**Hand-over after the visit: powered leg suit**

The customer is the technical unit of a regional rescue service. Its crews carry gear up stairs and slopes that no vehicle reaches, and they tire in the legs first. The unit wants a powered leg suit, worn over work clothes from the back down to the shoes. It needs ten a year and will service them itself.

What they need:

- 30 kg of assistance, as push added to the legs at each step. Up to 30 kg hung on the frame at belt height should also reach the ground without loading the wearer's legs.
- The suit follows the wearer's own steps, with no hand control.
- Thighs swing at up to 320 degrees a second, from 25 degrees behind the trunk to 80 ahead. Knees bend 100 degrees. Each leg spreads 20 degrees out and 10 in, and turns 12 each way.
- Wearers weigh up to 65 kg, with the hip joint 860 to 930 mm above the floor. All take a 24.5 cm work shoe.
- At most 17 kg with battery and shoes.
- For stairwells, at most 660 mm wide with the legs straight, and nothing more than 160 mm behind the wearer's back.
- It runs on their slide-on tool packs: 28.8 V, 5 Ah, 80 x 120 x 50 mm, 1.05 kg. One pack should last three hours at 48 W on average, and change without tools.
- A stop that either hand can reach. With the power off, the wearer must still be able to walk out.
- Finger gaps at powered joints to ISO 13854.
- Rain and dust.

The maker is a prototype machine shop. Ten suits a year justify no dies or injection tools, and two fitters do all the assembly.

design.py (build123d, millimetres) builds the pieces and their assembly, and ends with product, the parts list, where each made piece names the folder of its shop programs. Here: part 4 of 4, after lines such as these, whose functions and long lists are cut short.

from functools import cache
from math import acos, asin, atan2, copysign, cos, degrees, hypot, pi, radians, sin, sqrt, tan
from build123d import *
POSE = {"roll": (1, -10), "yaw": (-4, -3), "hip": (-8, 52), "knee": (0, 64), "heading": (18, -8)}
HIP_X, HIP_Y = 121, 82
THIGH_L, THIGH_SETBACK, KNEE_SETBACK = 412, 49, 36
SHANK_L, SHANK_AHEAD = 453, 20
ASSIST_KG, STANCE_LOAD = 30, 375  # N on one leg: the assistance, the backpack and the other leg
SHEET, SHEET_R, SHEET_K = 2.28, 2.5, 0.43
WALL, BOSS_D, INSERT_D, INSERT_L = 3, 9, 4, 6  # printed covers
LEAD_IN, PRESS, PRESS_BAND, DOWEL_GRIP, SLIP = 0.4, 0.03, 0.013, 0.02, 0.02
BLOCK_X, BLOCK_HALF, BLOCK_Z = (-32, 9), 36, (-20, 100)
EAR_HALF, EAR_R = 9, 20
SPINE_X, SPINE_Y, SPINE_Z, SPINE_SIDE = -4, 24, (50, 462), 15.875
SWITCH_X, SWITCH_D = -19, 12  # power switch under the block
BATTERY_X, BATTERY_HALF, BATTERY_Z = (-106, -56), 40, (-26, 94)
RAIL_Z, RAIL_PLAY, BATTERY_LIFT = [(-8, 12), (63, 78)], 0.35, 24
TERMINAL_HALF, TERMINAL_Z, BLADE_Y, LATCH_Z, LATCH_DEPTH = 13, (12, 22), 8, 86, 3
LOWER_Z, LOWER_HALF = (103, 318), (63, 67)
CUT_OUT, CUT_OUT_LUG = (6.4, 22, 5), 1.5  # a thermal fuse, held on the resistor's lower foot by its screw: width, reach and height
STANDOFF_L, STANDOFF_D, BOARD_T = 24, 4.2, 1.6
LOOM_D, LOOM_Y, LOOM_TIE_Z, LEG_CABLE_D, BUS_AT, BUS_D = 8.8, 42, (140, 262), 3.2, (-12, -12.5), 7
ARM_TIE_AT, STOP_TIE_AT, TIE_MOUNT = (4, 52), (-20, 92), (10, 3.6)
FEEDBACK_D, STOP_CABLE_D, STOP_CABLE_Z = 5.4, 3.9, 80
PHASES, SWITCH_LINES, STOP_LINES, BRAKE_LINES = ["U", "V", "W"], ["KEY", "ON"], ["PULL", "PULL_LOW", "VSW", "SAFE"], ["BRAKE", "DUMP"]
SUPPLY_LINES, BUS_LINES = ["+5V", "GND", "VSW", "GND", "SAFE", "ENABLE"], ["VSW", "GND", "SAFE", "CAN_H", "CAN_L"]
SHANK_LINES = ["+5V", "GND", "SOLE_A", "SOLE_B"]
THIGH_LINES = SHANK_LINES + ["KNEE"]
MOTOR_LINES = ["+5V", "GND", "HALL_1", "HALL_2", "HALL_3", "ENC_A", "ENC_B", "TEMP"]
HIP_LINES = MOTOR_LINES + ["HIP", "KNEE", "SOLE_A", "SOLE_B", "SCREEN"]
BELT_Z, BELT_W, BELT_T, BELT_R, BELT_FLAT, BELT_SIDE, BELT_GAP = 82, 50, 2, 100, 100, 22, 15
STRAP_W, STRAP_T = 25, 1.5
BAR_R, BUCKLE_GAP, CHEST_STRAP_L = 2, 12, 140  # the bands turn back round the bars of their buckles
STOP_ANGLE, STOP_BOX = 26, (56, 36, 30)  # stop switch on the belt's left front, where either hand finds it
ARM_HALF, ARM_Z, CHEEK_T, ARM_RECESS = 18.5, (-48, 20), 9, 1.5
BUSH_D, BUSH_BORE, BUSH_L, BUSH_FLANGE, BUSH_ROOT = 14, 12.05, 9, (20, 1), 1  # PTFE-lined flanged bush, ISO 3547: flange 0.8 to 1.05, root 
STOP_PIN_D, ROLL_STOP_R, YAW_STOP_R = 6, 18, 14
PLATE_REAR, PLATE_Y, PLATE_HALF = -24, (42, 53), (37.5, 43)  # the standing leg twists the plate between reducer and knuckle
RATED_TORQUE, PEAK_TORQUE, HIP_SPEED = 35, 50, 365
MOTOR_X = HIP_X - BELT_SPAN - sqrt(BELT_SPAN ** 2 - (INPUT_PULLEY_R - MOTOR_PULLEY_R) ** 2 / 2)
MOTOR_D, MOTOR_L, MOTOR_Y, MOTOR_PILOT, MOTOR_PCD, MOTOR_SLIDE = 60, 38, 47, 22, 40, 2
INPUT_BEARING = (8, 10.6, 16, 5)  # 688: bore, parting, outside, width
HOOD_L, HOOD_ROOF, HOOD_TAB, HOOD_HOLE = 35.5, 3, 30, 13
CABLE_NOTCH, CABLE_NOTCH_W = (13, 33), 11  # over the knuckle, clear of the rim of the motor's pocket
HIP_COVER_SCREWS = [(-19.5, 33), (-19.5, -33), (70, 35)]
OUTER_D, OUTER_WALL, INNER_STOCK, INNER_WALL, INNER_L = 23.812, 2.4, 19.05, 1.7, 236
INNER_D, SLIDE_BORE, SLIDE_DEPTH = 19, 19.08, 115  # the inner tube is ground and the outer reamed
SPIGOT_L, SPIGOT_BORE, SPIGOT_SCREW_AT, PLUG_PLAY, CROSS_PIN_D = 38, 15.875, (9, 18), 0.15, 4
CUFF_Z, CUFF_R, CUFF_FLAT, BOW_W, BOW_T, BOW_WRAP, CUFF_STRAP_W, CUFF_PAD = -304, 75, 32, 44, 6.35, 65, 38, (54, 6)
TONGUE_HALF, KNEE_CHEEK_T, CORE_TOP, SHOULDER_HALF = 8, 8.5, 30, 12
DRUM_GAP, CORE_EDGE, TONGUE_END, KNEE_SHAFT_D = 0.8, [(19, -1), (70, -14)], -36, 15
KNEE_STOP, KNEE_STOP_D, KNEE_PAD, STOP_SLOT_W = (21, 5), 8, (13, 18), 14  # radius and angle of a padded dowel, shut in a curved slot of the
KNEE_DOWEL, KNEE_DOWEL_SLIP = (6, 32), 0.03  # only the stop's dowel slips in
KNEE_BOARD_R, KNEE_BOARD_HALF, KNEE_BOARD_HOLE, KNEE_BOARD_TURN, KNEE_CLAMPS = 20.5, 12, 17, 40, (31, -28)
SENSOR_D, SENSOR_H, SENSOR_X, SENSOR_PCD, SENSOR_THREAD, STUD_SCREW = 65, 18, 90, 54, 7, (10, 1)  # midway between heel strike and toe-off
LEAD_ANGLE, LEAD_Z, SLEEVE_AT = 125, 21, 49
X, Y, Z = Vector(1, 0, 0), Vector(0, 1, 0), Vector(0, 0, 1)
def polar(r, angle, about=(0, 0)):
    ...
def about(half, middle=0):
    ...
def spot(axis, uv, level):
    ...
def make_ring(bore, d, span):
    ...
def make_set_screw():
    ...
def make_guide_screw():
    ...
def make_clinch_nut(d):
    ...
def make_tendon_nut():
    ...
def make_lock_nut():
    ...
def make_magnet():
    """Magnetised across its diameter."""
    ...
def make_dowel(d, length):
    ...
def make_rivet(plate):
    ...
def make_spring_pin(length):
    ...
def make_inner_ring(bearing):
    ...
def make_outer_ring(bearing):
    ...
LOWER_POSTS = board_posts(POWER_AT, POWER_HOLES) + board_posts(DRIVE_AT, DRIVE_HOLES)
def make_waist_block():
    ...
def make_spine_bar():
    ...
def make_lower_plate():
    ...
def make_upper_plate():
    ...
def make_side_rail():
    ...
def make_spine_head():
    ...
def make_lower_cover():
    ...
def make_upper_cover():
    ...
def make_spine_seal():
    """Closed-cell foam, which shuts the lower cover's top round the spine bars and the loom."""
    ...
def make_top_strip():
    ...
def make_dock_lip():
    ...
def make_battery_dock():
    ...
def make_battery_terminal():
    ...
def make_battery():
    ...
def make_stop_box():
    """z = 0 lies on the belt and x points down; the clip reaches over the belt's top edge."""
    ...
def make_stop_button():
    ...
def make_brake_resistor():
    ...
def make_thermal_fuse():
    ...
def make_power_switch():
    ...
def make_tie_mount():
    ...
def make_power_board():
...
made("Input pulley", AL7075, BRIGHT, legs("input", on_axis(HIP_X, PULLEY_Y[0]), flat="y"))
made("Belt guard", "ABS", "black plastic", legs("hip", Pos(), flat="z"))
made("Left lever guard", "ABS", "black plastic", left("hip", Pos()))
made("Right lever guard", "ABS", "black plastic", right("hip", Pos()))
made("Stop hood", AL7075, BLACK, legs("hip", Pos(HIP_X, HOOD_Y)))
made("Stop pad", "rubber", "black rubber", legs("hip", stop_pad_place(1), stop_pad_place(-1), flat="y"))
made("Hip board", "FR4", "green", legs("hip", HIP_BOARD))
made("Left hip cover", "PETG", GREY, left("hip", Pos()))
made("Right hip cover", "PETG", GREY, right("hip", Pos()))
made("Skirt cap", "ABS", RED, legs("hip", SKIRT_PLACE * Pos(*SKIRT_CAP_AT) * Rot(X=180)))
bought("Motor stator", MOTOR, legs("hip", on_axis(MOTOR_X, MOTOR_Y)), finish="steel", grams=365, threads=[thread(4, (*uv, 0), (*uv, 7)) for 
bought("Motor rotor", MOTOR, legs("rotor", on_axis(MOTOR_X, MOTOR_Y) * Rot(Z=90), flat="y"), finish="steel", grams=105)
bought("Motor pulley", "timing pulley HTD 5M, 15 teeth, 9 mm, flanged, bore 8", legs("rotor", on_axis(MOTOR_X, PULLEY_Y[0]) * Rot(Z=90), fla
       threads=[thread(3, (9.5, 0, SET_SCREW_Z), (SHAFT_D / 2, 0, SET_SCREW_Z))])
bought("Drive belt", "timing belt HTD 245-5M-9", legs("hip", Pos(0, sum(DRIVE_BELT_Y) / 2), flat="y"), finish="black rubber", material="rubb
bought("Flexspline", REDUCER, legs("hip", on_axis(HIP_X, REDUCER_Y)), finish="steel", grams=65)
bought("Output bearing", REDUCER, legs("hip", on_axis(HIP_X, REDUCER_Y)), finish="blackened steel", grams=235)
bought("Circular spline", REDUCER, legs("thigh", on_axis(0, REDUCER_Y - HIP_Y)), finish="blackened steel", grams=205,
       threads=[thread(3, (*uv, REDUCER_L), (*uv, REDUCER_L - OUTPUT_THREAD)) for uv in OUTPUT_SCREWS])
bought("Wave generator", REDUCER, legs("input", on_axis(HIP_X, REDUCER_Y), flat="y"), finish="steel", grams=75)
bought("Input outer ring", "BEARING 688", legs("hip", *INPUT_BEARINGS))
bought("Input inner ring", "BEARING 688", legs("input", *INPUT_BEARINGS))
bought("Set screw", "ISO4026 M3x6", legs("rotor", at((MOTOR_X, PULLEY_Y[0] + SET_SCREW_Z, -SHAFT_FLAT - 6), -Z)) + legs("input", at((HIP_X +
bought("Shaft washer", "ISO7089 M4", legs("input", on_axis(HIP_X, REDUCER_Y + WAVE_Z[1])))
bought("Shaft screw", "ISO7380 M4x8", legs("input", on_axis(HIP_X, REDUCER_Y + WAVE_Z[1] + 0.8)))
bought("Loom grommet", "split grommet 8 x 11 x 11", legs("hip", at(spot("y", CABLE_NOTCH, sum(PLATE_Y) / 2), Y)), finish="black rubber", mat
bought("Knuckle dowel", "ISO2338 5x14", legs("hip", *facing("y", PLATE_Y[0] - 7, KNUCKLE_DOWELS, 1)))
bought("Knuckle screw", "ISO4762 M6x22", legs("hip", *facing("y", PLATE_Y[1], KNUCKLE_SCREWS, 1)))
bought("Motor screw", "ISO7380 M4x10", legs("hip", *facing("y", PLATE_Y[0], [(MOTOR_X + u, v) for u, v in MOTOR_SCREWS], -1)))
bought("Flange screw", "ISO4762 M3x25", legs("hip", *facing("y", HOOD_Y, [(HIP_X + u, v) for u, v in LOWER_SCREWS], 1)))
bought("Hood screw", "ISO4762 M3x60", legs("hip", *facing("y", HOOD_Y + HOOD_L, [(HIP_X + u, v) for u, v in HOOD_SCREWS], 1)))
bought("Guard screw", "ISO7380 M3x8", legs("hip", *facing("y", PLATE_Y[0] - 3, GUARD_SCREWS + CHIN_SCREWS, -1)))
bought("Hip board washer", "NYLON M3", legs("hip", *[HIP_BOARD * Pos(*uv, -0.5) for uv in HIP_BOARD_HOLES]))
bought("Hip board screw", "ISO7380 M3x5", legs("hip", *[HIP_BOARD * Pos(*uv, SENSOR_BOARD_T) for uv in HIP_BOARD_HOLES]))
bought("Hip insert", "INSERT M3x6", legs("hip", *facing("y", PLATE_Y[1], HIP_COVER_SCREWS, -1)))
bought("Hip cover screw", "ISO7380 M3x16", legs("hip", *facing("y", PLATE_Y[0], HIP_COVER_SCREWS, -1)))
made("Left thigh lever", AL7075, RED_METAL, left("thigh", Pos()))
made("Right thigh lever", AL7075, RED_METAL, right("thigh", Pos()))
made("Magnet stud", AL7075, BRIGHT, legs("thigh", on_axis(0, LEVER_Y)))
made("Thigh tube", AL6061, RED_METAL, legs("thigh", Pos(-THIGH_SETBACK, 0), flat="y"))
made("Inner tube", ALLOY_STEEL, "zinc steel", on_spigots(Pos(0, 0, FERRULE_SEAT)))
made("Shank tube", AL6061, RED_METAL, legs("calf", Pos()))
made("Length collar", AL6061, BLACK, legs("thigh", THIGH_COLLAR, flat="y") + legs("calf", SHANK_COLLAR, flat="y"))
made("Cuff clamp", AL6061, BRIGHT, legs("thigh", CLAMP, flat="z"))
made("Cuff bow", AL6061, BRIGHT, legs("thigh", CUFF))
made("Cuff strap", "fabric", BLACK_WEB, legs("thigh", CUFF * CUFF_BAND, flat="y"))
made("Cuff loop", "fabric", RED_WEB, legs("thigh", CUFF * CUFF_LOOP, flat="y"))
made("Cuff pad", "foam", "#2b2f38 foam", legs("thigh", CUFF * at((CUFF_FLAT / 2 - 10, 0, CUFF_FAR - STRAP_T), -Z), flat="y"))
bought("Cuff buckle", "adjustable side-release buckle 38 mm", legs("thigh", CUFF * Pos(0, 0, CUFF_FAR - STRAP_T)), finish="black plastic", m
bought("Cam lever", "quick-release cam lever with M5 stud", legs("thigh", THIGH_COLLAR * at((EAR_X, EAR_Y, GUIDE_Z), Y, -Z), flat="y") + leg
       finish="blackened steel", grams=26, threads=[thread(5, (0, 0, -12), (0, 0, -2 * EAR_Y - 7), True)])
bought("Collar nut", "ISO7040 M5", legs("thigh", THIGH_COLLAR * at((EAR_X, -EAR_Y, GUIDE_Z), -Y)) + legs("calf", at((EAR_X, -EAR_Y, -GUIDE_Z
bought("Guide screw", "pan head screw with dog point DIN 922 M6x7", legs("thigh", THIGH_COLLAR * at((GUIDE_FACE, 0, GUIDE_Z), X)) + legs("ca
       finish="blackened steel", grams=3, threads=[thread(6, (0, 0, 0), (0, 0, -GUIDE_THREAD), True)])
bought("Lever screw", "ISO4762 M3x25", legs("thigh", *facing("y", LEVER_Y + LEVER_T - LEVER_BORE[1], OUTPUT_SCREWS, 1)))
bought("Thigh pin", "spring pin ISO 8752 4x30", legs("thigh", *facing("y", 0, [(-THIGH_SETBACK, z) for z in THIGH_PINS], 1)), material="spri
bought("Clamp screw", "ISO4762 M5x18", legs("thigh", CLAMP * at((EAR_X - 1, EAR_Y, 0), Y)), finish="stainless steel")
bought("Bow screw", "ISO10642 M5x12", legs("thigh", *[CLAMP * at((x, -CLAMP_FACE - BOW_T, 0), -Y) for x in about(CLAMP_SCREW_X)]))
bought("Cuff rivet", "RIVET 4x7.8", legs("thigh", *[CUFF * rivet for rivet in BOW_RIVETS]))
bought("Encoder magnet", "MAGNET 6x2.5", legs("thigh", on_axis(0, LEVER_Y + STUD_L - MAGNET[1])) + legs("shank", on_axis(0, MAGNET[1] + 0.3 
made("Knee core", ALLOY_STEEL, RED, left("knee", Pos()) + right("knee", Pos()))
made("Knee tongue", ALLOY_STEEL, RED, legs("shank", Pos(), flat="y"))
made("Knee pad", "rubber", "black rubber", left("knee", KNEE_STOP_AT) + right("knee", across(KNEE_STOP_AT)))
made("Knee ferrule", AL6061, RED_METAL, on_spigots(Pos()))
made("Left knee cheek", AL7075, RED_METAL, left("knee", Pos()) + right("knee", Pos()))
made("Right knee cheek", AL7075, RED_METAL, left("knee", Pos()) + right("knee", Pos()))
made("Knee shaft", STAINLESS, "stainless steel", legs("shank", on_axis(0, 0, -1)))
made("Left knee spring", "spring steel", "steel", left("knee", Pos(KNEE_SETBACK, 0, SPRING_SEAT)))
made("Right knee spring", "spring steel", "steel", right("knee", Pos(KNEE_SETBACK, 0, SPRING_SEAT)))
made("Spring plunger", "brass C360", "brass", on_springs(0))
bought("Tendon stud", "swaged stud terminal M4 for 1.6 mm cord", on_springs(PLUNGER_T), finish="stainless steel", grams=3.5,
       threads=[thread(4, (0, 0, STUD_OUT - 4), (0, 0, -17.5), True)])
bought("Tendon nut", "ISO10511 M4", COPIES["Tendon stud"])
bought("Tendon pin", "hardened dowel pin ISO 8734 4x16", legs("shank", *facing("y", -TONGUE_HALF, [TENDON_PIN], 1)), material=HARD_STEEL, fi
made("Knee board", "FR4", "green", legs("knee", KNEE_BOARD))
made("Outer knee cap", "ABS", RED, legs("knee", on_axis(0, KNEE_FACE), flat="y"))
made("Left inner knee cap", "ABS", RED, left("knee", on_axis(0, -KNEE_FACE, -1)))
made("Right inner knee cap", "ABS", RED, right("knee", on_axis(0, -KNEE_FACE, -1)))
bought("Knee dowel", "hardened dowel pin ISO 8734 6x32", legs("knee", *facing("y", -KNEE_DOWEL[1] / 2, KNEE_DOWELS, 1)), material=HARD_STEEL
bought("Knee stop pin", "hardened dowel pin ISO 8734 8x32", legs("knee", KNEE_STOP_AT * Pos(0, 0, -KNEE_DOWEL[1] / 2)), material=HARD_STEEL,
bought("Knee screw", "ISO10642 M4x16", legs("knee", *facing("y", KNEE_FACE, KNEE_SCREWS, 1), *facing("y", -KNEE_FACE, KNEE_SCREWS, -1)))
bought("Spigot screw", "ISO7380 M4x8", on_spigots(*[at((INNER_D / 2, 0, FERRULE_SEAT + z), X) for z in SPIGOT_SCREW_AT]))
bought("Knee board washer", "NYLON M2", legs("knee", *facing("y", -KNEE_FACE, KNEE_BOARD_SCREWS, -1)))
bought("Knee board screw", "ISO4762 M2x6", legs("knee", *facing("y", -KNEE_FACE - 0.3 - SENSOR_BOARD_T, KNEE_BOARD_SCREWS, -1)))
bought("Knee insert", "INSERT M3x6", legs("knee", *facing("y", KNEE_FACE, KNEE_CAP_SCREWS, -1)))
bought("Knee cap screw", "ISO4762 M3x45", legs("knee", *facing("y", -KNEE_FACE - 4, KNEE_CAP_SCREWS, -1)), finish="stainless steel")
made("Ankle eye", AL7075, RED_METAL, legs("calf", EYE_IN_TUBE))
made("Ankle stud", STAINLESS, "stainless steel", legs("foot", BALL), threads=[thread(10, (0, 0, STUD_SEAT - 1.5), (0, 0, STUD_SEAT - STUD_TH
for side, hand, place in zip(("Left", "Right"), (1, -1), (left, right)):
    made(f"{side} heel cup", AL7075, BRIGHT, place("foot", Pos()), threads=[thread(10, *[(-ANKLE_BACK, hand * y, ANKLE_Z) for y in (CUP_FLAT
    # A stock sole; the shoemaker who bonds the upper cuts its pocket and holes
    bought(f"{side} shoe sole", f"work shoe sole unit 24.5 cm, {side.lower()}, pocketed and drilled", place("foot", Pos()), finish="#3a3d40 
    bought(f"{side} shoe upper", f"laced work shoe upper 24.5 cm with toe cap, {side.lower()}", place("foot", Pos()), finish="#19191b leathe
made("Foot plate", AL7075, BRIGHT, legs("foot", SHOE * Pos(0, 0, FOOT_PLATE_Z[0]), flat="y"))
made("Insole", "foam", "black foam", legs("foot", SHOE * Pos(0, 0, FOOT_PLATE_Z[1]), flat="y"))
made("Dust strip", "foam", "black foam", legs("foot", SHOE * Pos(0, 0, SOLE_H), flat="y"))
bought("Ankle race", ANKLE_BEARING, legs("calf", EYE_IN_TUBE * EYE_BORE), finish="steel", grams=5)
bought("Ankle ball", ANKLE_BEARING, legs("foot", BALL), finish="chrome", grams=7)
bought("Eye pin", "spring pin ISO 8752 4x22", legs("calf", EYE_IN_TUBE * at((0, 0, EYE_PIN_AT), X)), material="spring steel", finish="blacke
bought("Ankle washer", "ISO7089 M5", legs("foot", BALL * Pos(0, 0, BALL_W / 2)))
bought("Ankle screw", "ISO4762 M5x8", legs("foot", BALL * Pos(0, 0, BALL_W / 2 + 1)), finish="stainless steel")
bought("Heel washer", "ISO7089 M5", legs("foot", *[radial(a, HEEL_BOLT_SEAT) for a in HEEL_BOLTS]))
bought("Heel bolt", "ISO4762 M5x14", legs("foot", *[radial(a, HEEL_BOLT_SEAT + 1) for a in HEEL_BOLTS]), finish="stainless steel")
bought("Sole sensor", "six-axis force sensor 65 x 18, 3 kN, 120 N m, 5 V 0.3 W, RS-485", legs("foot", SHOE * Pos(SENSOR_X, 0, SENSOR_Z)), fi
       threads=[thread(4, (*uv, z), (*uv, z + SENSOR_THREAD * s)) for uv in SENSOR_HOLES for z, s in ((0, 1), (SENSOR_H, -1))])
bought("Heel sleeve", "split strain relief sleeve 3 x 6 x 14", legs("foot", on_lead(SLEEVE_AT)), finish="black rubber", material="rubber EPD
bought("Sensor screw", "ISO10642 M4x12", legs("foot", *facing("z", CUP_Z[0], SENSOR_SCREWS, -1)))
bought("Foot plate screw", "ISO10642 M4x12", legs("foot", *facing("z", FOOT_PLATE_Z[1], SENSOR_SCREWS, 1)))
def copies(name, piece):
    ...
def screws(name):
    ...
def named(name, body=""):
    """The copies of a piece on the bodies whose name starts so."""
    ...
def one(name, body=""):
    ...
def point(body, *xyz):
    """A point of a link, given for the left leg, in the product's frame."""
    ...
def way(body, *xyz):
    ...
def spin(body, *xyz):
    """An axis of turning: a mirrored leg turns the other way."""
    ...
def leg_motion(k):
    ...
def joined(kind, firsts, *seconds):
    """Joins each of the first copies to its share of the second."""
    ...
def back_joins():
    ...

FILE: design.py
def leg_joins(side):
    Side, on = side.capitalize(), lambda name, link="": named(name, f"{side} {link}".strip())
    lever, (core,), (tongue,), (thigh_tube,), (shank_tube,) = f"{Side} thigh lever-1", on("Knee core"), on("Knee tongue"), on("Thigh tube"), on("Shank tube")
    return [
        *joined("press", on("Hinge bush", "arm") + on("Roll stop pin") + on("Yaw stop pin"), *on("Roll arm")), *joined("glue", on("Tie mount"), *on("Roll arm")),
        *joined("press", on("Hinge bush", "hip") + on("Knuckle dowel"), *on("Yaw knuckle")),
        *joined("press", on("Input outer ring"), *on("Input housing")), *joined("glue", on("Input inner ring"), *on("Input shaft")),
        *joined("glue", on("Input housing"), *on("Hip plate")),  # retaining compound, which also keeps the reducer's grease in
        *joined("glue", on("Stop pad"), *on("Stop hood")), *joined("glue", on("Knee pad") + on("Right knee cheek"), *on("Knee stop pin")),
        *joined("glue", on("Loom grommet"), *on("Hip plate")), *joined("press", on("Hip insert"), f"{Side} hip cover-1"), *joined("glue", on("Skirt cap"), f"{Side} hip cover-1"),
        *joined("press", on("Magnet stud") + on("Thigh pin"), lever), [thigh_tube, lever, "glue"],
        *joined("glue", on("Encoder magnet"), *on("Magnet stud"), *on("Knee shaft")),
        *joined("clamp", on("Cuff clamp"), thigh_tube), *joined("clamp", on("Length collar"), thigh_tube, shank_tube),
        *joined("glue", on("Cuff pad"), *on("Cuff strap")), *joined("sew", on("Cuff buckle") + on("Cuff loop"), *on("Cuff strap")),
        *joined("press", on("Knee dowel"), core), *joined("press", on("Knee shaft") + on("Tendon pin"), tongue),
        *joined("press", on("Knee dowel"), *on("Left knee cheek")), *joined("press", on("Knee dowel"), *on("Right knee cheek")),
        *joined("press", on("Hinge bush", "knee"), *on("Left knee cheek"), *on("Right knee cheek")),
        *joined("press", on("Knee insert"), *on("Outer knee cap")),
        *joined("press", on("Ankle race") + on("Eye pin"), *on("Ankle eye")), *joined("glue", on("Ankle eye"), shank_tube),
        *joined("glue", on("Heel sleeve") + [f"{Side} heel cup-1"], f"{Side} shoe sole-1"), *joined("glue", on("Dust strip") + on("Insole") + [f"{Side} shoe upper-1"], *on("Foot plate"))]


def axial(names, travel=30):
    """Steps for copies that go in along their own z, as screws and pins do."""
    ways = {}
    for name in names:
        piece, _, number = name.rpartition("-")
        ways.setdefault(tuple(round(v, 5) + 0 for v in COPIES[piece][int(number) - 1][1].z_axis.direction), []).append(name)
    return [{"put": some, "from": list(direction), "travel": travel} for direction, some in ways.items()]


def put(names, direction=None, travel=40):
    return [{"put": names, "from": direction, "travel": travel} if direction else {"put": names}]


def group(name, *steps):
    return [{"group": name, "steps": sum(steps, [])}]


def bench(name, direction, travel, *steps):
    """Built aside, then put in as one."""
    return group(name, *steps) + put([f"@{name}"], direction, travel)


def threaded(*names):
    return [{"put": [name], "in_place": "threaded"} for name in names]


def frame_order():
    fore, aft, up = (way("back", v) for v in (X, -X, Z))
    posts, plate_screws, n = named("Standoff"), named("Plate screw"), len(LOWER_POSTS)
    return sum([
        put(named("Waist block")), *[arm_order(k) for k in (0, 1)], axial(named("Pin cap", "back"), 10), axial(named("Cap screw", "back"), 15),
        axial(named("Power switch")), axial(named("Tie mount"), 10), put(named("Spine bar"), aft), axial(named("Spine bolt"), 45),
        bench("lower tray", fore, 50, put(named("Lower plate")), put(posts[:n], fore), axial(named("Resistor nut")), axial(named("Brake resistor")), axial(named("Resistor screw")),
              axial(named("Thermal fuse")), axial(named("Fuse screw")), put(named("Cross strap"), fore), axial(named("Strap rivet"))),
        axial(plate_screws[:4]),
        bench("upper tray", fore, 60, put(named("Upper plate")), put(posts[n:], fore), axial(named("Strap nut")), put(named("Side rail"), aft), axial(named("Rail screw")),
              axial(named("Spine head")), axial(named("Head screw"))),
        axial(plate_screws[4:]), axial(named("Back pad")),
        bench("belt", fore, 40, put(named("Belt buckle")), threaded("Waist belt-1"), put(named("Hip pad"), up, 90), axial(named("Belt tail")), axial(named("Belt tab"))),
        axial(named("Belt plate")), axial(named("Belt screw")), axial(named("Lumbar pad")),
        [{"put": [copy], "from": way("back", Y * s), "travel": 30} for copy, s in zip(named("Strap slider"), (1, -1))], threaded("Left back strap-1", "Right back strap-1"),
        *[bench(f"{side} shoulder harness", fore, 40, put([buckle]), threaded(f"{side} shoulder strap-1", strap))
          for side, buckle, strap in zip(("Left", "Right"), named("Chest buckle"), named("Chest strap"))],
        axial(named("Strap clamp"), 5), axial(named("Strap screw"), 12), put(named("Stop box") + named("Stop button"), up, 60)], [])


def arm_order(k):
    """The bushes are drawn in from inside the fork."""
    arm = f"{SIDES[k]} arm"
    bushes = [{"put": [bush], "path": [[s * BUSH_L * v for v in way(arm, -X)], [2 * EAR_R * v for v in way(arm, -Y)]]} for bush, s in zip(named("Hinge bush", arm), (1, -1))]
    return bench(arm, way(arm, Y), 60, put(named("Roll arm", arm)), bushes) + axial([named("Roll pin")[k]], 40) + axial(named("Roll stop pin", arm), 40)


def board_order():
    aft, spacer_screws = way("back", -X), named("Spacer screw")
    return sum([
        put(named("Power board") + named("Drive board"), aft),
        bench("controller", aft, 40, put(named("Control board")), axial(named("Spacer")), axial(spacer_screws[:4]), axial(named("Computer")), axial(spacer_screws[4:])),
        axial(named("Board screw"))], [])


def leg_order(side):
    Side, on = side.capitalize(), lambda name, link="": named(name, f"{side} {link}".strip())
    to = lambda link, v: way(f"{side} {link}", v)
    out, inward, port = to("hip", Y), to("hip", -Y), spin(f"{side} knee", Y)
    starboard, rings = [-v for v in port], lambda k: [on("Input outer ring")[k], on("Input inner ring")[k]]
    collar = lambda link: axial(on("Cam lever", link)) + axial(on("Collar nut", link), 12)
    return sum([
        put(on("Arm post"), to("arm", -X)), axial(on("Post screw")),
        bench(f"{side} hip drive", out, 60,
              put(on("Yaw knuckle")), axial(on("Hinge bush", "hip")), axial(on("Knuckle dowel")), put(on("Hip plate"), out), axial(on("Knuckle screw")),
              bench(f"{side} input", out, 40, put(on("Input housing")), put(rings(0), inward), put(rings(1), out), axial(on("Input shaft"), 40)),
              put(on("Input pulley"), inward), axial(on("Set screw", "input")),
              put(on("Circular spline") + on("Output bearing") + on("Flexspline"), out), axial(on("Flange screw"), 50),
              axial(on("Wave generator")), axial(on("Shaft washer")), axial(on("Shaft screw")),
              put(on("Motor stator") + on("Motor rotor"), out), axial(on("Motor screw")), put(on("Motor pulley"), inward), axial(on("Set screw", "rotor"), 45),
              [{"put": on("Drive belt"), "in_place": "wound"}], put(on("Belt guard"), inward), put([f"{Side} lever guard-1"], to("hip", Vector(1, 0, -6))), axial(on("Guard screw")),
              put(on("Loom grommet"), to("hip", Z), 20)),
        axial(on("Yaw pin"), 75), axial(on("Pin cap"), 10), axial(on("Cap screw"), 15), axial(on("Yaw stop pin")),
        bench(f"{side} thigh", out, 45,
              put([f"{Side} thigh lever-1"]), axial(on("Magnet stud")), axial(on("Encoder magnet", "thigh")), put(on("Thigh tube"), to("thigh", -Z), 45), axial(on("Thigh pin"), 35),
              put(on("Cuff clamp"), to("thigh", -Z)), axial(on("Clamp screw")), put(on("Length collar", "thigh"), to("thigh", -Z)), collar("thigh")),
        axial(on("Lever screw")),
        bench(f"{side} hood", out, 45, put(on("Stop hood")), axial(on("Stop pad"), 35)), axial(on("Hood screw"), 65),
        axial(on("Hip board washer")), axial(on("Hip board")), axial(on("Hip board screw")),
        bench(f"{side} knee", to("knee", -Z), 90,
              put(on("Knee core")), put(on("Knee dowel"), port), axial(on("Knee ferrule", "knee"), 50), axial([f"{Side} knee spring-1"]),
              bench(f"{side} tendon", to("knee", Z), 40, put(on("Tendon stud")), axial(on("Spring plunger")), axial(on("Tendon nut"))),
              bench(f"{side} first cheek", starboard, 40, put(on("Right knee cheek")), axial(on("Hinge bush", "knee")[1:]), put(on("Knee stop pin"), port), axial(on("Knee pad"))),
              bench(f"{side} tongue", port, 40, put(on("Knee tongue")), axial(on("Knee shaft")), axial(on("Encoder magnet", "shank")), axial(on("Tendon pin"))),
              bench(f"{side} second cheek", port, 20, put(on("Left knee cheek")), axial(on("Hinge bush", "knee")[:1])),
              axial(on("Knee screw")), axial(on("Inner tube", "knee"), 250), axial(on("Knee ferrule", "shank"), 50), axial(on("Inner tube", "shank"), 60), axial(on("Spigot screw")),
              axial(on("Knee board washer")), axial(on("Knee board")), axial(on("Knee board screw"))),
        axial(on("Guide screw", "thigh")),
        bench(f"{side} calf", to("calf", -Z), 90,
              put(on("Ankle eye")), put(on("Ankle race") + on("Ankle ball"), to("calf", Y)), put(on("Shank tube"), to("calf", EYE_IN_TUBE.z_axis.direction), 25), axial(on("Eye pin")),
              put(on("Length collar", "calf"), to("calf", Z)), collar("calf")),
        axial(on("Guide screw", "calf")),
        bench(f"{side} shoe", to("foot", -Y), 25,
              put([f"{Side} shoe sole-1"]),
              bench(f"{side} heel", to("foot", Z), 40, put([f"{Side} heel cup-1"]), axial(on("Sole sensor")), axial(on("Sensor screw"))),
              axial(on("Heel washer")), axial(on("Heel bolt")), axial(on("Ankle stud")), axial(on("Heel sleeve")),
              axial(on("Dust strip")), axial(on("Foot plate")), axial(on("Foot plate screw")), axial(on("Insole")), axial([f"{Side} shoe upper-1"])),
        axial(on("Ankle washer")), axial(on("Ankle screw")),
        bench(f"{side} cuff", to("thigh", X), 120, put(on("Cuff buckle")), threaded(*on("Cuff strap")), put(on("Cuff bow"), to("thigh", Y)), axial(on("Cuff rivet")),
              axial(on("Cuff loop")), [{"put": on("Cuff pad"), "in_place": "opened"}]),
        axial(on("Bow screw"), 15)], [])


def cover_order():
    steps = []
    for side in SIDES:
        Side, on = side.capitalize(), lambda name: named(name, side)
        steps += bench(f"{side} hip cover", way(f"{side} hip", Y), 90, put([f"{Side} hip cover-1"]), axial(on("Hip insert")), axial(on("Skirt cap")))
        steps += [{"put": [screw], "path": [[26 * v for v in way(f"{side} hip", -Y)], [z * v for v in way(f"{side} hip", Z)]]} for screw, (_, z) in zip(on("Hip cover screw"), HIP_COVER_SCREWS)]
        steps += bench(f"{side} knee cap", way(f"{side} knee", Y), 20, put(on("Outer knee cap")), axial(on("Knee insert"))) + axial([f"{Side} inner knee cap-1"], 15) + axial(on("Knee cap screw"), 50)
    inserts, aft = named("Back insert"), way("back", -X)
    steps += bench("dock", aft, 40, put(named("Battery dock")), put(named("Battery terminal"), aft), axial(named("Dock lip"))) + axial(named("Dock screw"), 40) + put(named("Spine seal"), aft)
    steps += bench("lower cover", aft, 70, put(named("Lower cover")), axial(inserts[:4])) + bench("upper cover", aft, 80, put(named("Upper cover")), axial(inserts[4:]), axial(named("Top strip")))
    return steps + axial(named("Back cover screw"), 10) + [{"put": named("Battery"), "path": [[BATTERY_LIFT * v for v in way("back", Z)], [40 * v for v in aft]]}]


# ======== Wiring ========
# Rails
#   BAT   28.8 V from the battery, 20.3 A (34 A for a second), 25 A fuse: battery lead, AWG10.
#   VMOT  10 A to each drive (17 A for a second), each behind its own 15 A fuse and MOSFET switch: drive supplies, AWG14.
#   BRAKE what a full pack refuses of the braking energy, from 35.3 V on, 2.4 A in pulses, from both VMOT by diodes, 3 A fuse and thermal fuse: brake lead.
#   VSW   behind the 1 A fuse, the power switch and a 33 V limiter, 0.3 A: converter, precharge, and the drives' logic by the bus loom.
#   SAFE  VSW behind the stop button's second contact, 0.06 A: the drives' gate supply. The first contact holds both MOSFET switches on.
#   +5V   2 A from the power board for controller and computer; 1 A from each drive for the sensors of its leg.
# Each motor has the bridge of its drive board, by the hip loom and the motor lead. Its Hall sensors, encoder and thermistor reach the hip board by the sensor lead;
# the sole sensor reaches the knee board by the shoe lead and the shank cable, and with the knee's encoder the hip board by the thigh cable. The hip loom's screened
# cable takes all these and the hip's encoder to the drive's inputs. Drives and controller talk by CAN. There are no brakes, so the wearer can move without power.

COLOURS = {"GND": "black", "BAT": "red", "+5V": "red", "VSW": "orange", "U": "red", "V": "black", "W": "white"}
SIGNAL_COLOURS = ("white", "yellow", "green", "blue", "violet", "grey", "brown")
AMPS = {"+5V": 0.5, "GND": 0.5, "VSW": 0.3, "KEY": 0.3, "ON": 0.3}


def colour(net, pin):
    return COLOURS.get(net, SIGNAL_COLOURS[pin % len(SIGNAL_COLOURS)])


def wires(nets, first, second, size, amps=None):
    return [[net, f"{first}.{pin}", f"{second}.{pin}", f"{size} {colour(net, pin)}", amps or AMPS.get(net, 0.05)] for pin, net in enumerate(nets, 1)]


def cable(kind, d, nets, first, second):
    return [{"kind": f"{len(nets)}x{kind}", "d": d, "from": first, "to": second, "cores": [[net, str(pin), str(pin), colour(net, pin), 0.1] for pin, net in enumerate(nets, 1)]}]


def leg_cable(nets, first, second):
    return cable("0.08 twisted pair robot cable", LEG_CABLE_D, nets, first, second)


def socket(board, ref, **more):
    """The boards in the backpack go in over their looms, and are plugged once they are screwed down."""
    return {"board": board, "ref": ref, **({} if board.startswith(("Hip", "Knee")) else {"after": "Board screw-1"}), **more}


def wire_end(copy, by, body, where, out, row, pitch):
    return {"on": copy, "by": by, "at": point(body, *where), "out": way(body, out), "row": way(body, row), "pitch": pitch}


def hold(body, where, along, **how):
    return {**how, "at": point(body, *where), "along": way(body, along)}


def jacket_end(body, where, along):
    return hold(body, where, along, by="strip") | {"body": body}


def via(body, *places):
    return [point(body, *place) for place in places]

def back_harnesses():
    power, control, after, flank = "Power board-1", "Control board-1", "Board screw-1", BLOCK_HALF + TIE_MOUNT[1] + STOP_CABLE_D / 2
    on_waist = lambda corner, angle: hold("back", (*polar(BELT_R + STOP_CABLE_D / 2, angle, corner), STOP_CABLE_Z), (*polar(1, angle + 90), 0), by="tape", on="Waist belt-1")
    return [
        {"name": "Battery lead", "after": "Dock screw-1",
         "ends": {"terminal": wire_end("Battery terminal-1", "lead", "back", (BATTERY_X[1] + 5, 0, sum(TERMINAL_Z) / 2), X, Y, 11), "power": socket(power, "J1")},
         "runs": [["terminal", 104, *via("back", (-32, 0, 38), (-32, 0, 75)), "power"]], "wires": wires(["GND", "BAT"], "terminal", "power", "AWG10 silicone", 20.3)},
        {"name": "Switch lead", "after": after,
         "ends": {"switch": wire_end("Power switch-1", "lead", "back", (SWITCH_X, 0, BLOCK_Z[0] + 20), Z, X, 3), "power": socket(power, "J4")},
         "runs": [["switch", 142, *via("back", (-20, 4, 30), (-24, 13, 75), (-32, 17, 106), (-44, 17, 118)), "power"]], "wires": wires(SWITCH_LINES, "switch", "power", "AWG24")},
        {"name": "Stop lead", "after": after,
         "ends": {"box": wire_end("Stop box-1", "lead", "back", (STOP * Pos(BELT_Z - STOP_CABLE_Z, STOP_BOX[1] / 2, 4)).position, STOP.y_axis.direction, Z, 0.6),
                  "jacket": jacket_end("back", (STOP_TIE_AT[0], flank, LOWER_Z[0] + WALL), Z), "power": socket(power, "J5")},
         "holds": {"side": on_waist(BELT_FRONT_CORNER, 88), "rear": on_waist(BELT_REAR_CORNER, 150), "block": hold("back", spot("y", STOP_TIE_AT, flank), Z, tie="Tie mount-1")},
         "runs": [["box", 94, "side", 139, *via("back", (*polar(BELT_R + 5, 105, BELT_REAR_CORNER), STOP_CABLE_Z)), "rear",
                   95, *via("back", (-10, 56, 68)), "block", 13, "jacket", 27, "power"]],
         "cables": cable("0.14 cable", STOP_CABLE_D, STOP_LINES, "box", "jacket"), "wires": wires(STOP_LINES, "jacket", "power", "AWG26")},
        {"name": "Brake lead", "after": after,
         "ends": {"power": socket(power, "J7"), "resistor": wire_end("Brake resistor-1", "lead", "back", (RESISTOR * Pos(0, 25, 8)).position, Z, -Y, 4),
                  "fuse": wire_end("Thermal fuse-1", "lead", "back", (THERMAL_FUSE * Pos(0, CUT_OUT[1], CUT_OUT[2] / 2)).position, Z, -Y, 2.4)},
         "holds": {"fork": hold("back", (-26, -8, 194), -X)},
         "runs": [["resistor", 28, "fork"], ["fuse", 58, *via("back", (-9, 10, 178)), "fork"], ["power", 36, *via("back", (-44, -6, 187)), "fork"]],
         "wires": [[net, first, second, "AWG22 white silicone", 1.5]
                   for net, first, second in (("BRAKE", "power.1", "fuse.1"), ("BRAKE_FUSED", "fuse.2", "resistor.1"), ("DUMP", "resistor.2", "power.2"))]},
        *[{"name": f"{side} drive supply", "after": after, "ends": {"power": {"board": power, "ref": ref}, "drive": socket(drive, "J1")},
           "runs": [["power", 87, *via("back", (-48, y, 178)), "drive"]],
           "wires": [["GND", "power.1", "drive.1", "AWG14 black silicone", 10], [f"VMOT_{side[0]}>VMOT", "power.2", "drive.2", "AWG14 red silicone", 10]]}
          for side, ref, drive, y in zip(("Left", "Right"), ("J2", "J3"), named("Drive board"), (29, -38))],
        {"name": "Bus loom", "after": named("Bow screw")[-1],
         "ends": {"supply": socket(control, "J1"), "left bus": socket(control, "J2", keyed="either way round"), "right bus": socket(control, "J3", keyed="either way round"),
                  "power": socket(power, "J6"), "left": socket("Drive board-1", "J3"), "right": socket("Drive board-2", "J3")},
         "holds": {"top": hold("back", (*BUS_AT, 352), -Z, tie="Spine bar-1"), "bottom": hold("back", (*BUS_AT, 323), -Z, tie="Spine bar-1"),
                   "tray": hold("back", (SPINE_X - 1.6, 0, LOOM_TIE_Z[1]), -Z, tie="Lower plate-1")},
         "runs": [["supply", 50, "top"], {"via": ["left bus", 60, "top"], "cover": "twisted"}, {"via": ["right bus", 50, "top"], "cover": "twisted"},
                  {"via": ["top", 30, "bottom"], "cover": "white spiral"},
                  {"via": ["bottom", 88, *via("back", (-22, -4, 307), (-42, 30, 305)), "left"], "cover": "twisted"},
                  {"via": ["bottom", 63, *via("back", (-22, -11, 307), (-42, -16, 305)), "right"], "cover": "twisted"},
                  ["bottom", 70, "tray", 104, *via("back", (-20, 3, 212), (-42, 9, 192)), "power"]],
         "wires": wires(SUPPLY_LINES, "supply", "power", "AWG26") + wires(BUS_LINES, "left bus", "left", "AWG26") + wires(BUS_LINES, "right bus", "right", "AWG26")}]


def leg_harnesses(k):
    side = SIDES[k]
    arm, hip, thigh, knee, shank, calf, foot = (f"{side} {link}" for link in "arm hip thigh knee shank calf foot".split())
    Side, on, drive, hand = side.capitalize(), lambda name: one(name, side), named("Drive board")[k], (1, -1)[k]
    motor, cap, lead_y, motor_end = on("Motor stator"), f"{Side} inner knee cap-1", MOTOR_Y + 10, MOTOR_Y + MOTOR_L
    motor_lead = lambda angle, pitch: wire_end(motor, "lead", hip, spot("y", polar(MOTOR_D / 2, angle, (MOTOR_X, 0)), lead_y), spot("y", polar(1, angle), 0), spot("y", polar(1, angle + 90), 0), pitch)
    on_tube = lambda name, body, x, z, angle: hold(body, (*polar(((INNER_D if name == "Inner tube" else OUTER_D) + LEG_CABLE_D) / 2 + 0.1, angle, (x, 0)), z), -Z, tie=one(name, body))
    on_cheek = lambda r: hold(knee, spot("y", polar(r, 90 - KNEE_BOARD_TURN), -KNEE_FACE - LEG_CABLE_D / 2), spot("y", polar(-1, 90 - KNEE_BOARD_TURN), 0), by=cap, after=cap)
    motor_plug = lambda out, mate: wire_end(on("Hip plate"), "MR30", hip, (0, PLATE_Y[1] + 3, 0), out, X, 3.5) | {"mates": f"{Side} {mate}"}
    shoe_plug = lambda out, mate: wire_end(on("Shank tube"), "M5 4", calf, (*polar(OUTER_D / 2 + 3.6, -95), -78), out, X, 1) | {"mates": f"{Side} {mate}"}
    return [
        {"name": f"{Side} hip loom", "after": on("Bow screw"),
         "ends": {"phases": socket(drive, "J2"), "signals": socket(drive, "J4"), "motor": motor_plug(Z, "motor lead.plug"), "hip": socket(on("Hip board"), "J1"),
                  "upper jacket": jacket_end("back", (SPINE_X - FEEDBACK_D / 2 - 1, hand * LOOM_Y, 285), Z), "lower jacket": jacket_end(hip, (70, 101, 24), X)},
         "holds": {"behind": hold("back", (SPINE_X - FEEDBACK_D / 2, hand * LOOM_Y, LOOM_TIE_Z[1]), -Z, tie="Lower plate-1"), "fork": hold("back", (-10, hand * LOOM_Y, 168), -Z),
                   "tray": hold("back", (SPINE_X - LOOM_D / 2, hand * LOOM_Y, LOOM_TIE_Z[0]), -Z, tie="Lower plate-1"),
                   "arm": hold(arm, (*ARM_TIE_AT, ARM_Z[1] - ARM_RECESS + TIE_MOUNT[1] + LOOM_D / 2), Y, tie=on("Tie mount")),
                   "grommet": hold(hip, spot("y", CABLE_NOTCH, sum(PLATE_Y) / 2), Y, by=on("Loom grommet"))},
         "runs": [["phases", (52, 45)[k], *via("back", (-23, (33, -41)[k], 189)), "fork"],
                  ["signals", (68, 62)[k], *via("back", (-42, (25, -40)[k], 305), (-24, (34, -41)[k], 307)), "upper jacket", 22, "behind", 96, "fork"],
                  {"via": ["fork", 27, "tray", 163, *via("back", (-14, hand * 45, 75), (-16, hand * 68, 36)), "arm", 115, *via(hip, (11, -5, 51)), "grommet"], "cover": "braid"},
                  ["grommet", 58, *via(hip, (8, 67, 34), (-2, 61, 28)), "motor"],
                  ["grommet", 92, *via(hip, (26, 88, 29)), "lower jacket", (68, 52)[k], *via(hip, (102, 107, 29)), "hip"]],
         "cables": cable("0.08 screened twisted pair robot cable", FEEDBACK_D, HIP_LINES, "upper jacket", "lower jacket"),
         "wires": wires(PHASES, "phases", "motor", "1 mm2 silicone", 9.5) + wires([*HIP_LINES[:-1], "GND>SCREEN"], "signals", "upper jacket", "AWG28 PTFE") + wires(HIP_LINES, "lower jacket", "hip", "AWG28 PTFE")},
        {"name": f"{Side} motor lead", "after": on("Bow screw"), "ends": {"motor": motor_lead(220, 2.6), "plug": motor_plug(-Z, "hip loom.motor")},
         "runs": [["motor", 48, *via(hip, (10, 56, -28)), "plug"]], "wires": wires(PHASES, "motor", "plug", "1 mm2 silicone", 9.5)},
        {"name": f"{Side} sensor lead", "after": on("Bow screw"),
         "ends": {"motor": motor_lead(190, 0.9), "hip": socket(on("Hip board"), "J2")},
         "holds": {"motor end": hold(hip, (MOTOR_X, motor_end + 1.6, 6), X, by="tape", on=motor)},
         "runs": [["motor", 75, *via(hip, (9, 68, -5), (14, 86, 0)), "motor end", (82, 105)[k], *via(hip, (76, 100, 10), (94, 108, 22)), "hip"]],
         "wires": wires(MOTOR_LINES, "motor", "hip", "AWG28 PTFE")},
        {"name": f"{Side} thigh cable", "after": on("Bow screw"),
         "ends": {"hip": socket(on("Hip board"), "J3"), "knee": socket(on("Knee board"), "J1")},
         "holds": {"hood": hold(hip, (HIP_X, HOOD_Y + HOOD_L + LEG_CABLE_D / 2 + 0.5, 3 - HOOD_TAB), -Z, tie=on("Stop hood")),
                   "upper": on_tube("Thigh tube", thigh, -THIGH_SETBACK, -182, 90), "lower": on_tube("Inner tube", knee, KNEE_SETBACK, 62, -135), "cheek": on_cheek(KNEE_CLAMPS[0])},
         "runs": [["hip", 10.4, "hood", 222, *via(hip, (HIP_X, 112, -70)), *via(thigh, ((-14, -56)[k], 62, (-108, -92)[k])), "upper", 225, *via(thigh, (-95, 34, -265)), "lower", 44, "cheek", 17.8, "knee"]],
         "cables": leg_cable(THIGH_LINES, "hip", "knee")},
        {"name": f"{Side} shank cable", "after": on("Bow screw"), "ends": {"knee": socket(on("Knee board"), "J2"), "plug": shoe_plug(Z, "shoe lead.plug")},
         "holds": {"cheek": on_cheek(KNEE_CLAMPS[1]), "upper": on_tube("Inner tube", shank, SHANK_AHEAD, -105, -150), "collar": on_tube("Shank tube", calf, 0, -36, -100)},
         "runs": [["knee", 14.6, "cheek", 140, *via(shank, (4, -62, -54)), "upper", 160, *via(shank, (-14, -30, -175)), "collar", 17, "plug"]],
         "cables": leg_cable(SHANK_LINES, "knee", "plug")},
        {"name": f"{Side} shoe lead", "after": on("Bow screw"),
         "ends": {"plug": shoe_plug(-Z, "shank cable.plug"), "sole": wire_end(on("Sole sensor"), "lead", foot, on_lead(SENSOR_D / 2).position, on_lead(0).z_axis.direction, Z, 0.6)},
         "holds": {"calf": on_tube("Shank tube", calf, 0, -154, -55), "ankle": on_tube("Shank tube", calf, 0, -166, -55),
                   "heel": hold(foot, on_lead(SLEEVE_AT).position, -on_lead(0).z_axis.direction, by=on("Heel sleeve"))},
         "runs": [["plug", 55, "calf", 12, "ankle", 150, *via(foot, (38, 90, 42)), "heel", 16.6, "sole"]], "cables": leg_cable(SHANK_LINES, "plug", "sole")}]


if __name__ == "__main__":
    assembly = Compound(children=[
        *copies("Waist block", make_waist_block()),  # Waist block
        *copies("Spine bar", make_spine_bar()),  # Spine bar
        *copies("Lower plate", make_lower_plate()),  # Lower plate
        *copies("Upper plate", make_upper_plate()),  # Upper plate
        *copies("Side rail", make_side_rail()),  # Side rail
        *copies("Spine head", make_spine_head()),  # Spine head
        *copies("Lower cover", make_lower_cover()),  # Lower cover
        *copies("Upper cover", make_upper_cover()),  # Upper cover
        *copies("Battery dock", make_battery_dock()),  # Battery dock
        *copies("Top strip", make_top_strip()),  # Top strip
        *copies("Dock lip", make_dock_lip()),  # Dock lip
        *copies("Spine seal", make_spine_seal()),  # Spine seal
        *copies("Power board", make_power_board()),  # Power board
        *copies("Drive board", make_drive_board()),  # Drive board
        *copies("Control board", make_control_board()),  # Control board
        *copies("Battery", make_battery()),  # Battery
        *copies("Battery terminal", make_battery_terminal()),  # Battery terminal
        *copies("Stop box", make_stop_box()),  # Stop box
        *copies("Stop button", make_stop_button()),  # Stop button
        *copies("Brake resistor", make_brake_resistor()),  # Brake resistor
        *copies("Resistor nut", make_clinch_nut(3)),  # Resistor nut
        *screws("Resistor screw"),  # Resistor screw
        *copies("Thermal fuse", make_thermal_fuse()),  # Thermal fuse
        *screws("Fuse screw"),  # Fuse screw
        *copies("Power switch", make_power_switch()),  # Power switch
        *copies("Computer", make_computer()),  # Computer
        *copies("Spacer", make_spacer()),  # Spacer
        *screws("Spacer screw"),  # Spacer screw
        *copies("Tie mount", make_tie_mount()),  # Tie mount
        *screws("Spine bolt"),  # Spine bolt
        *screws("Plate screw"),  # Plate screw
        *copies("Standoff", make_ring(3, STANDOFF_D, (0, STANDOFF_L))),  # Standoff
        *screws("Board screw"),  # Board screw
        *screws("Rail screw"),  # Rail screw
        *screws("Head screw"),  # Head screw
        *screws("Dock screw"),  # Dock screw
        *copies("Back insert", make_ring(3, INSERT_D, (-INSERT_L, 0))),  # Back insert
        *screws("Back cover screw"),  # Back cover screw
        *copies("Waist belt", make_waist_belt()),  # Waist belt
        *copies("Hip pad", make_hip_pad()),  # Hip pad
        *copies("Belt plate", make_belt_plate()),  # Belt plate
        *copies("Lumbar pad", make_lumbar_pad()),  # Lumbar pad
        *copies("Back pad", make_back_pad()),  # Back pad
        *copies("Left shoulder strap", make_left_shoulder_strap()),  # Left shoulder strap
        *copies("Right shoulder strap", make_right_shoulder_strap()),  # Right shoulder strap
        *copies("Chest strap", make_chest_strap()),  # Chest strap
        *copies("Strap clamp", make_strap_clamp()),  # Strap clamp
        *copies("Left back strap", make_left_back_strap()),  # Left back strap
        *copies("Right back strap", make_right_back_strap()),  # Right back strap
        *copies("Cross strap", make_cross_strap()),  # Cross strap
        *copies("Belt tail", make_belt_tail()),  # Belt tail
        *copies("Belt tab", make_belt_tab()),  # Belt tab
        *copies("Belt buckle", make_buckle(BELT_GAP, BELT_W, BELT_T)),  # Belt buckle
        *copies("Chest buckle", make_buckle(BUCKLE_GAP, STRAP_W, STRAP_T)),  # Chest buckle
        *copies("Strap slider", make_strap_slider()),  # Strap slider
        *screws("Belt screw"),  # Belt screw
        *copies("Strap rivet", make_rivet(SHEET)),  # Strap rivet
        *copies("Strap nut", make_clinch_nut(4)),  # Strap nut
        *screws("Strap screw"),  # Strap screw
        *copies("Roll arm", make_roll_arm()),  # Roll arm
        *copies("Arm post", make_arm_post()),  # Arm post
        *copies("Roll pin", make_roll_pin()),  # Roll pin
        *copies("Yaw pin", make_yaw_pin()),  # Yaw pin
        *copies("Pin cap", make_pin_cap()),  # Pin cap
        *copies("Hinge bush", make_hinge_bush()),  # Hinge bush
        *screws("Cap screw"),  # Cap screw
        *screws("Post screw"),  # Post screw
        *copies("Roll stop pin", make_dowel(STOP_PIN_D, 35)),  # Roll stop pin
        *copies("Yaw stop pin", make_dowel(STOP_PIN_D, 16)),  # Yaw stop pin
        *copies("Yaw knuckle", make_yaw_knuckle()),  # Yaw knuckle
        *copies("Hip plate", make_hip_plate()),  # Hip plate
        *copies("Input housing", make_input_housing()),  # Input housing
        *copies("Input shaft", make_input_shaft()),  # Input shaft
        *copies("Input pulley", make_input_pulley()),  # Input pulley
        *copies("Belt guard", make_belt_guard()),  # Belt guard
        *copies("Left lever guard", make_left_lever_guard()),  # Left lever guard
        *copies("Right lever guard", make_right_lever_guard()),  # Right lever guard
        *copies("Stop hood", make_stop_hood()),  # Stop hood
        *copies("Stop pad", make_stop_pad()),  # Stop pad
        *copies("Hip board", make_hip_board()),  # Hip board
        *copies("Left hip cover", make_left_hip_cover()),  # Left hip cover
        *copies("Right hip cover", make_right_hip_cover()),  # Right hip cover
        *copies("Skirt cap", make_skirt_cap()),  # Skirt cap
        *copies("Motor stator", make_motor_stator()),  # Motor stator
        *copies("Motor rotor", make_motor_rotor()),  # Motor rotor
        *copies("Motor pulley", make_motor_pulley()),  # Motor pulley
        *copies("Drive belt", make_drive_belt()),  # Drive belt
        *copies("Circular spline", make_circular_spline()),  # Circular spline
        *copies("Output bearing", make_output_bearing()),  # Output bearing
        *copies("Flexspline", make_flexspline()),  # Flexspline
        *copies("Wave generator", make_wave_generator()),  # Wave generator
        *copies("Input outer ring", make_outer_ring(INPUT_BEARING)),  # Input outer ring
        *copies("Input inner ring", make_inner_ring(INPUT_BEARING)),  # Input inner ring
        *copies("Set screw", make_set_screw()),  # Set screw
        *copies("Shaft washer", make_ring(4.3, 9, (0, 0.8))),  # Shaft washer
        *screws("Shaft screw"),  # Shaft screw
        *copies("Loom grommet", make_loom_grommet()),  # Loom grommet
        *copies("Knuckle dowel", make_dowel(5, 14)),  # Knuckle dowel
        *screws("Knuckle screw"),  # Knuckle screw
        *screws("Motor screw"),  # Motor screw
        *screws("Flange screw"),  # Flange screw
        *screws("Hood screw"),  # Hood screw
        *screws("Guard screw"),  # Guard screw
        *copies("Hip board washer", make_ring(3.2, 7, (0, 0.5))),  # Hip board washer
        *screws("Hip board screw"),  # Hip board screw
        *copies("Hip insert", make_ring(3, INSERT_D, (-INSERT_L, 0))),  # Hip insert
        *screws("Hip cover screw"),  # Hip cover screw
        *copies("Left thigh lever", make_left_thigh_lever()),  # Left thigh lever
        *copies("Right thigh lever", make_right_thigh_lever()),  # Right thigh lever
        *copies("Magnet stud", make_magnet_stud()),  # Magnet stud
        *copies("Thigh tube", make_thigh_tube()),  # Thigh tube
        *copies("Inner tube", make_inner_tube()),  # Inner tube
        *copies("Shank tube", make_shank_tube()),  # Shank tube
        *copies("Length collar", make_length_collar()),  # Length collar
        *copies("Cuff clamp", make_cuff_clamp()),  # Cuff clamp
        *copies("Cuff bow", make_cuff_bow()),  # Cuff bow
        *copies("Cuff strap", make_cuff_strap()),  # Cuff strap
        *copies("Cuff loop", make_cuff_loop()),  # Cuff loop
        *copies("Cuff pad", make_cuff_pad()),  # Cuff pad
        *copies("Cuff buckle", make_buckle(BUCKLE_GAP, CUFF_STRAP_W, STRAP_T)),  # Cuff buckle
        *copies("Cam lever", make_cam_lever()),  # Cam lever
        *copies("Collar nut", make_lock_nut()),  # Collar nut
        *copies("Guide screw", make_guide_screw()),  # Guide screw
        *screws("Lever screw"),  # Lever screw
        *copies("Thigh pin", make_spring_pin(30)),  # Thigh pin
        *screws("Clamp screw"),  # Clamp screw
        *screws("Bow screw"),  # Bow screw
        *copies("Cuff rivet", make_rivet(BOW_T)),  # Cuff rivet
        *copies("Encoder magnet", make_magnet()),  # Encoder magnet
        *copies("Knee core", make_knee_core()),  # Knee core
        *copies("Knee tongue", make_knee_tongue()),  # Knee tongue
        *copies("Knee pad", make_knee_pad()),  # Knee pad
        *copies("Knee ferrule", make_knee_ferrule()),  # Knee ferrule
        *copies("Left knee cheek", make_left_knee_cheek()),  # Left knee cheek
        *copies("Right knee cheek", make_right_knee_cheek()),  # Right knee cheek
        *copies("Knee shaft", make_knee_shaft()),  # Knee shaft
        *copies("Left knee spring", make_left_knee_spring()),  # Left knee spring
        *copies("Right knee spring", make_right_knee_spring()),  # Right knee spring
        *copies("Spring plunger", make_spring_plunger()),  # Spring plunger
        *copies("Tendon pin", make_dowel(CROSS_PIN_D, 2 * TONGUE_HALF)),  # Tendon pin
        *copies("Tendon stud", make_tendon_stud()),  # Tendon stud
        *copies("Tendon nut", make_tendon_nut()),  # Tendon nut
        *copies("Knee board", make_knee_board()),  # Knee board
        *copies("Outer knee cap", make_outer_knee_cap()),  # Outer knee cap
        *copies("Left inner knee cap", make_left_inner_knee_cap()),  # Left inner knee cap
        *copies("Right inner knee cap", make_right_inner_knee_cap()),  # Right inner knee cap
        *copies("Knee dowel", make_dowel(*KNEE_DOWEL)),  # Knee dowel
        *copies("Knee stop pin", make_dowel(KNEE_STOP_D, KNEE_DOWEL[1])),  # Knee stop pin
        *screws("Knee screw"),  # Knee screw
        *screws("Spigot screw"),  # Spigot screw
        *copies("Knee board washer", make_ring(2.2, 5, (0, 0.3))),  # Knee board washer
        *screws("Knee board screw"),  # Knee board screw
        *copies("Knee insert", make_ring(3, INSERT_D, (-INSERT_L, 0))),  # Knee insert
        *screws("Knee cap screw"),  # Knee cap screw
        *copies("Ankle eye", make_ankle_eye()),  # Ankle eye
        *copies("Ankle stud", make_ankle_stud()),  # Ankle stud
        *copies("Left heel cup", make_left_heel_cup()),  # Left heel cup
        *copies("Left shoe sole", make_left_shoe_sole()),  # Left shoe sole
        *copies("Left shoe upper", make_left_shoe_upper()),  # Left shoe upper
        *copies("Right heel cup", make_right_heel_cup()),  # Right heel cup
        *copies("Right shoe sole", make_right_shoe_sole()),  # Right shoe sole
        *copies("Right shoe upper", make_right_shoe_upper()),  # Right shoe upper
        *copies("Foot plate", make_foot_plate()),  # Foot plate
        *copies("Insole", make_insole()),  # Insole
        *copies("Dust strip", make_dust_strip()),  # Dust strip
        *copies("Ankle race", make_ankle_race()),  # Ankle race
        *copies("Ankle ball", make_ankle_ball()),  # Ankle ball
        *copies("Eye pin", make_spring_pin(22)),  # Eye pin
        *copies("Ankle washer", make_ring(5.3, 10, (0, 1))),  # Ankle washer
        *screws("Ankle screw"),  # Ankle screw
        *copies("Heel washer", make_ring(5.3, 10, (0, 1))),  # Heel washer
        *screws("Heel bolt"),  # Heel bolt
        *copies("Sole sensor", make_sole_sensor()),  # Sole sensor
        *copies("Heel sleeve", make_ring(3, 6, about(7))),  # Heel sleeve
        *screws("Sensor screw"),  # Sensor screw
        *screws("Foot plate screw"),  # Foot plate screw
    ])

    bodies = {"back": []}

    for name in COPIES:
        for copy, (body, _) in zip(named(name), COPIES[name]):
            bodies.setdefault(body, []).append(copy)
    motion = [leg_motion(k) for k in (0, 1)]

    def stride(*legs, seconds=1.1):
        """Hip, knee, ankle, roll and yaw of each leg, from the straight leg."""
        move = {}
        for k, (side, (hip, knee, ankle, roll, yaw)) in enumerate(zip(SIDES, legs)):
            move |= {f"{side} hip pitch": hip - POSE["hip"][k], f"{side} knee": knee - POSE["knee"][k], f"{side} ankle.turn": ankle,
                     f"{side} hip roll": roll - POSE["roll"][k], f"{side} hip yaw": yaw - POSE["yaw"][k]}
        return {"move": move, "seconds": seconds}

    product = {
        "name": "Powered leg suit",
        "yearly": 10,  # a prototype lot
        "pieces": PIECES,
        "bodies": bodies,
        "joins": back_joins() + leg_joins("left") + leg_joins("right"),
        **{key: motion[0][key] + motion[1][key] for key in motion[0]},
        # A knee's dowel holes are reamed through its core and both cheeks at once, and the three stay a set; its shaft's press fit is held close
        "tolerances": {"together": [["Knee core", "Left knee cheek"], ["Knee core", "Right knee cheek"], ["Left knee cheek", "Right knee cheek"]],
                       "Knee shaft": {"features": [{"at": [(KNEE_SHAFT_D + PRESS) / 2, 0, 0], "size": [-PRESS_BAND, 0]}]},
                       "Knee tongue": {"features": [{"at": [KNEE_SHAFT_D / 2, 0, 0], "size": "H6"}]}},
        "harnesses": back_harnesses() + leg_harnesses(0) + leg_harnesses(1),
        "order": frame_order() + leg_order("left") + leg_order("right") + board_order() + cover_order(),
        "show": [stride((-16, 35, 20, 1, -4), (18, 25, 0, -4, 0)), stride((62, 80, -8, 10, 8), (-8, 0, 0, -3, -3)), stride((20, 25, 0, 1, 0), (-18, 35, 22, -3, -3)),
                 stride((-8, 0, 0, 1, -4), (68, 90, -8, 8, 9)), stride((-8, 0, 0, 1, -4), (52, 64, 0, -10, -3))],
        # The 30 kgf of assistance is the push of both cuffs at each step, 45 N m a hip; on the waist it asks 33 N m of the standing hip.
        # The knees have no drive: a load on the waist goes to the ground up to 14 degrees of knee, and beyond that through the wearer
        "tools": [{"on": "Waist block-1", "at": point("back", BLOCK_X[1], 0, BELT_Z), "payload_kg": ASSIST_KG},
                  *[{"on": f"{side.capitalize()} shoe sole-1", "at": point(f"{side} foot", 0, 0, 0), "payload_kg": 0} for side in SIDES]],
        "balances": True,  # it walks, and the wearer keeps the balance
        "stands": False,  # it is worn
        "spec": {"grams": 15400, "volts": 28.8, "watts": 48, "run_hours": 3, "loads": [
            {"on": "Left heel cup-1", "newtons": STANCE_LOAD, "way": [0, 0, 1]},
            *[{"joint": f"{side} hip pitch", "newton_metres": PEAK_TORQUE} for side in SIDES],
            *[{"on": one("Cuff bow", side), "newtons": round(1000 * PEAK_TORQUE / -CUFF_Z), "way": way(f"{side} thigh", -X)} for side in SIDES]]},
    }
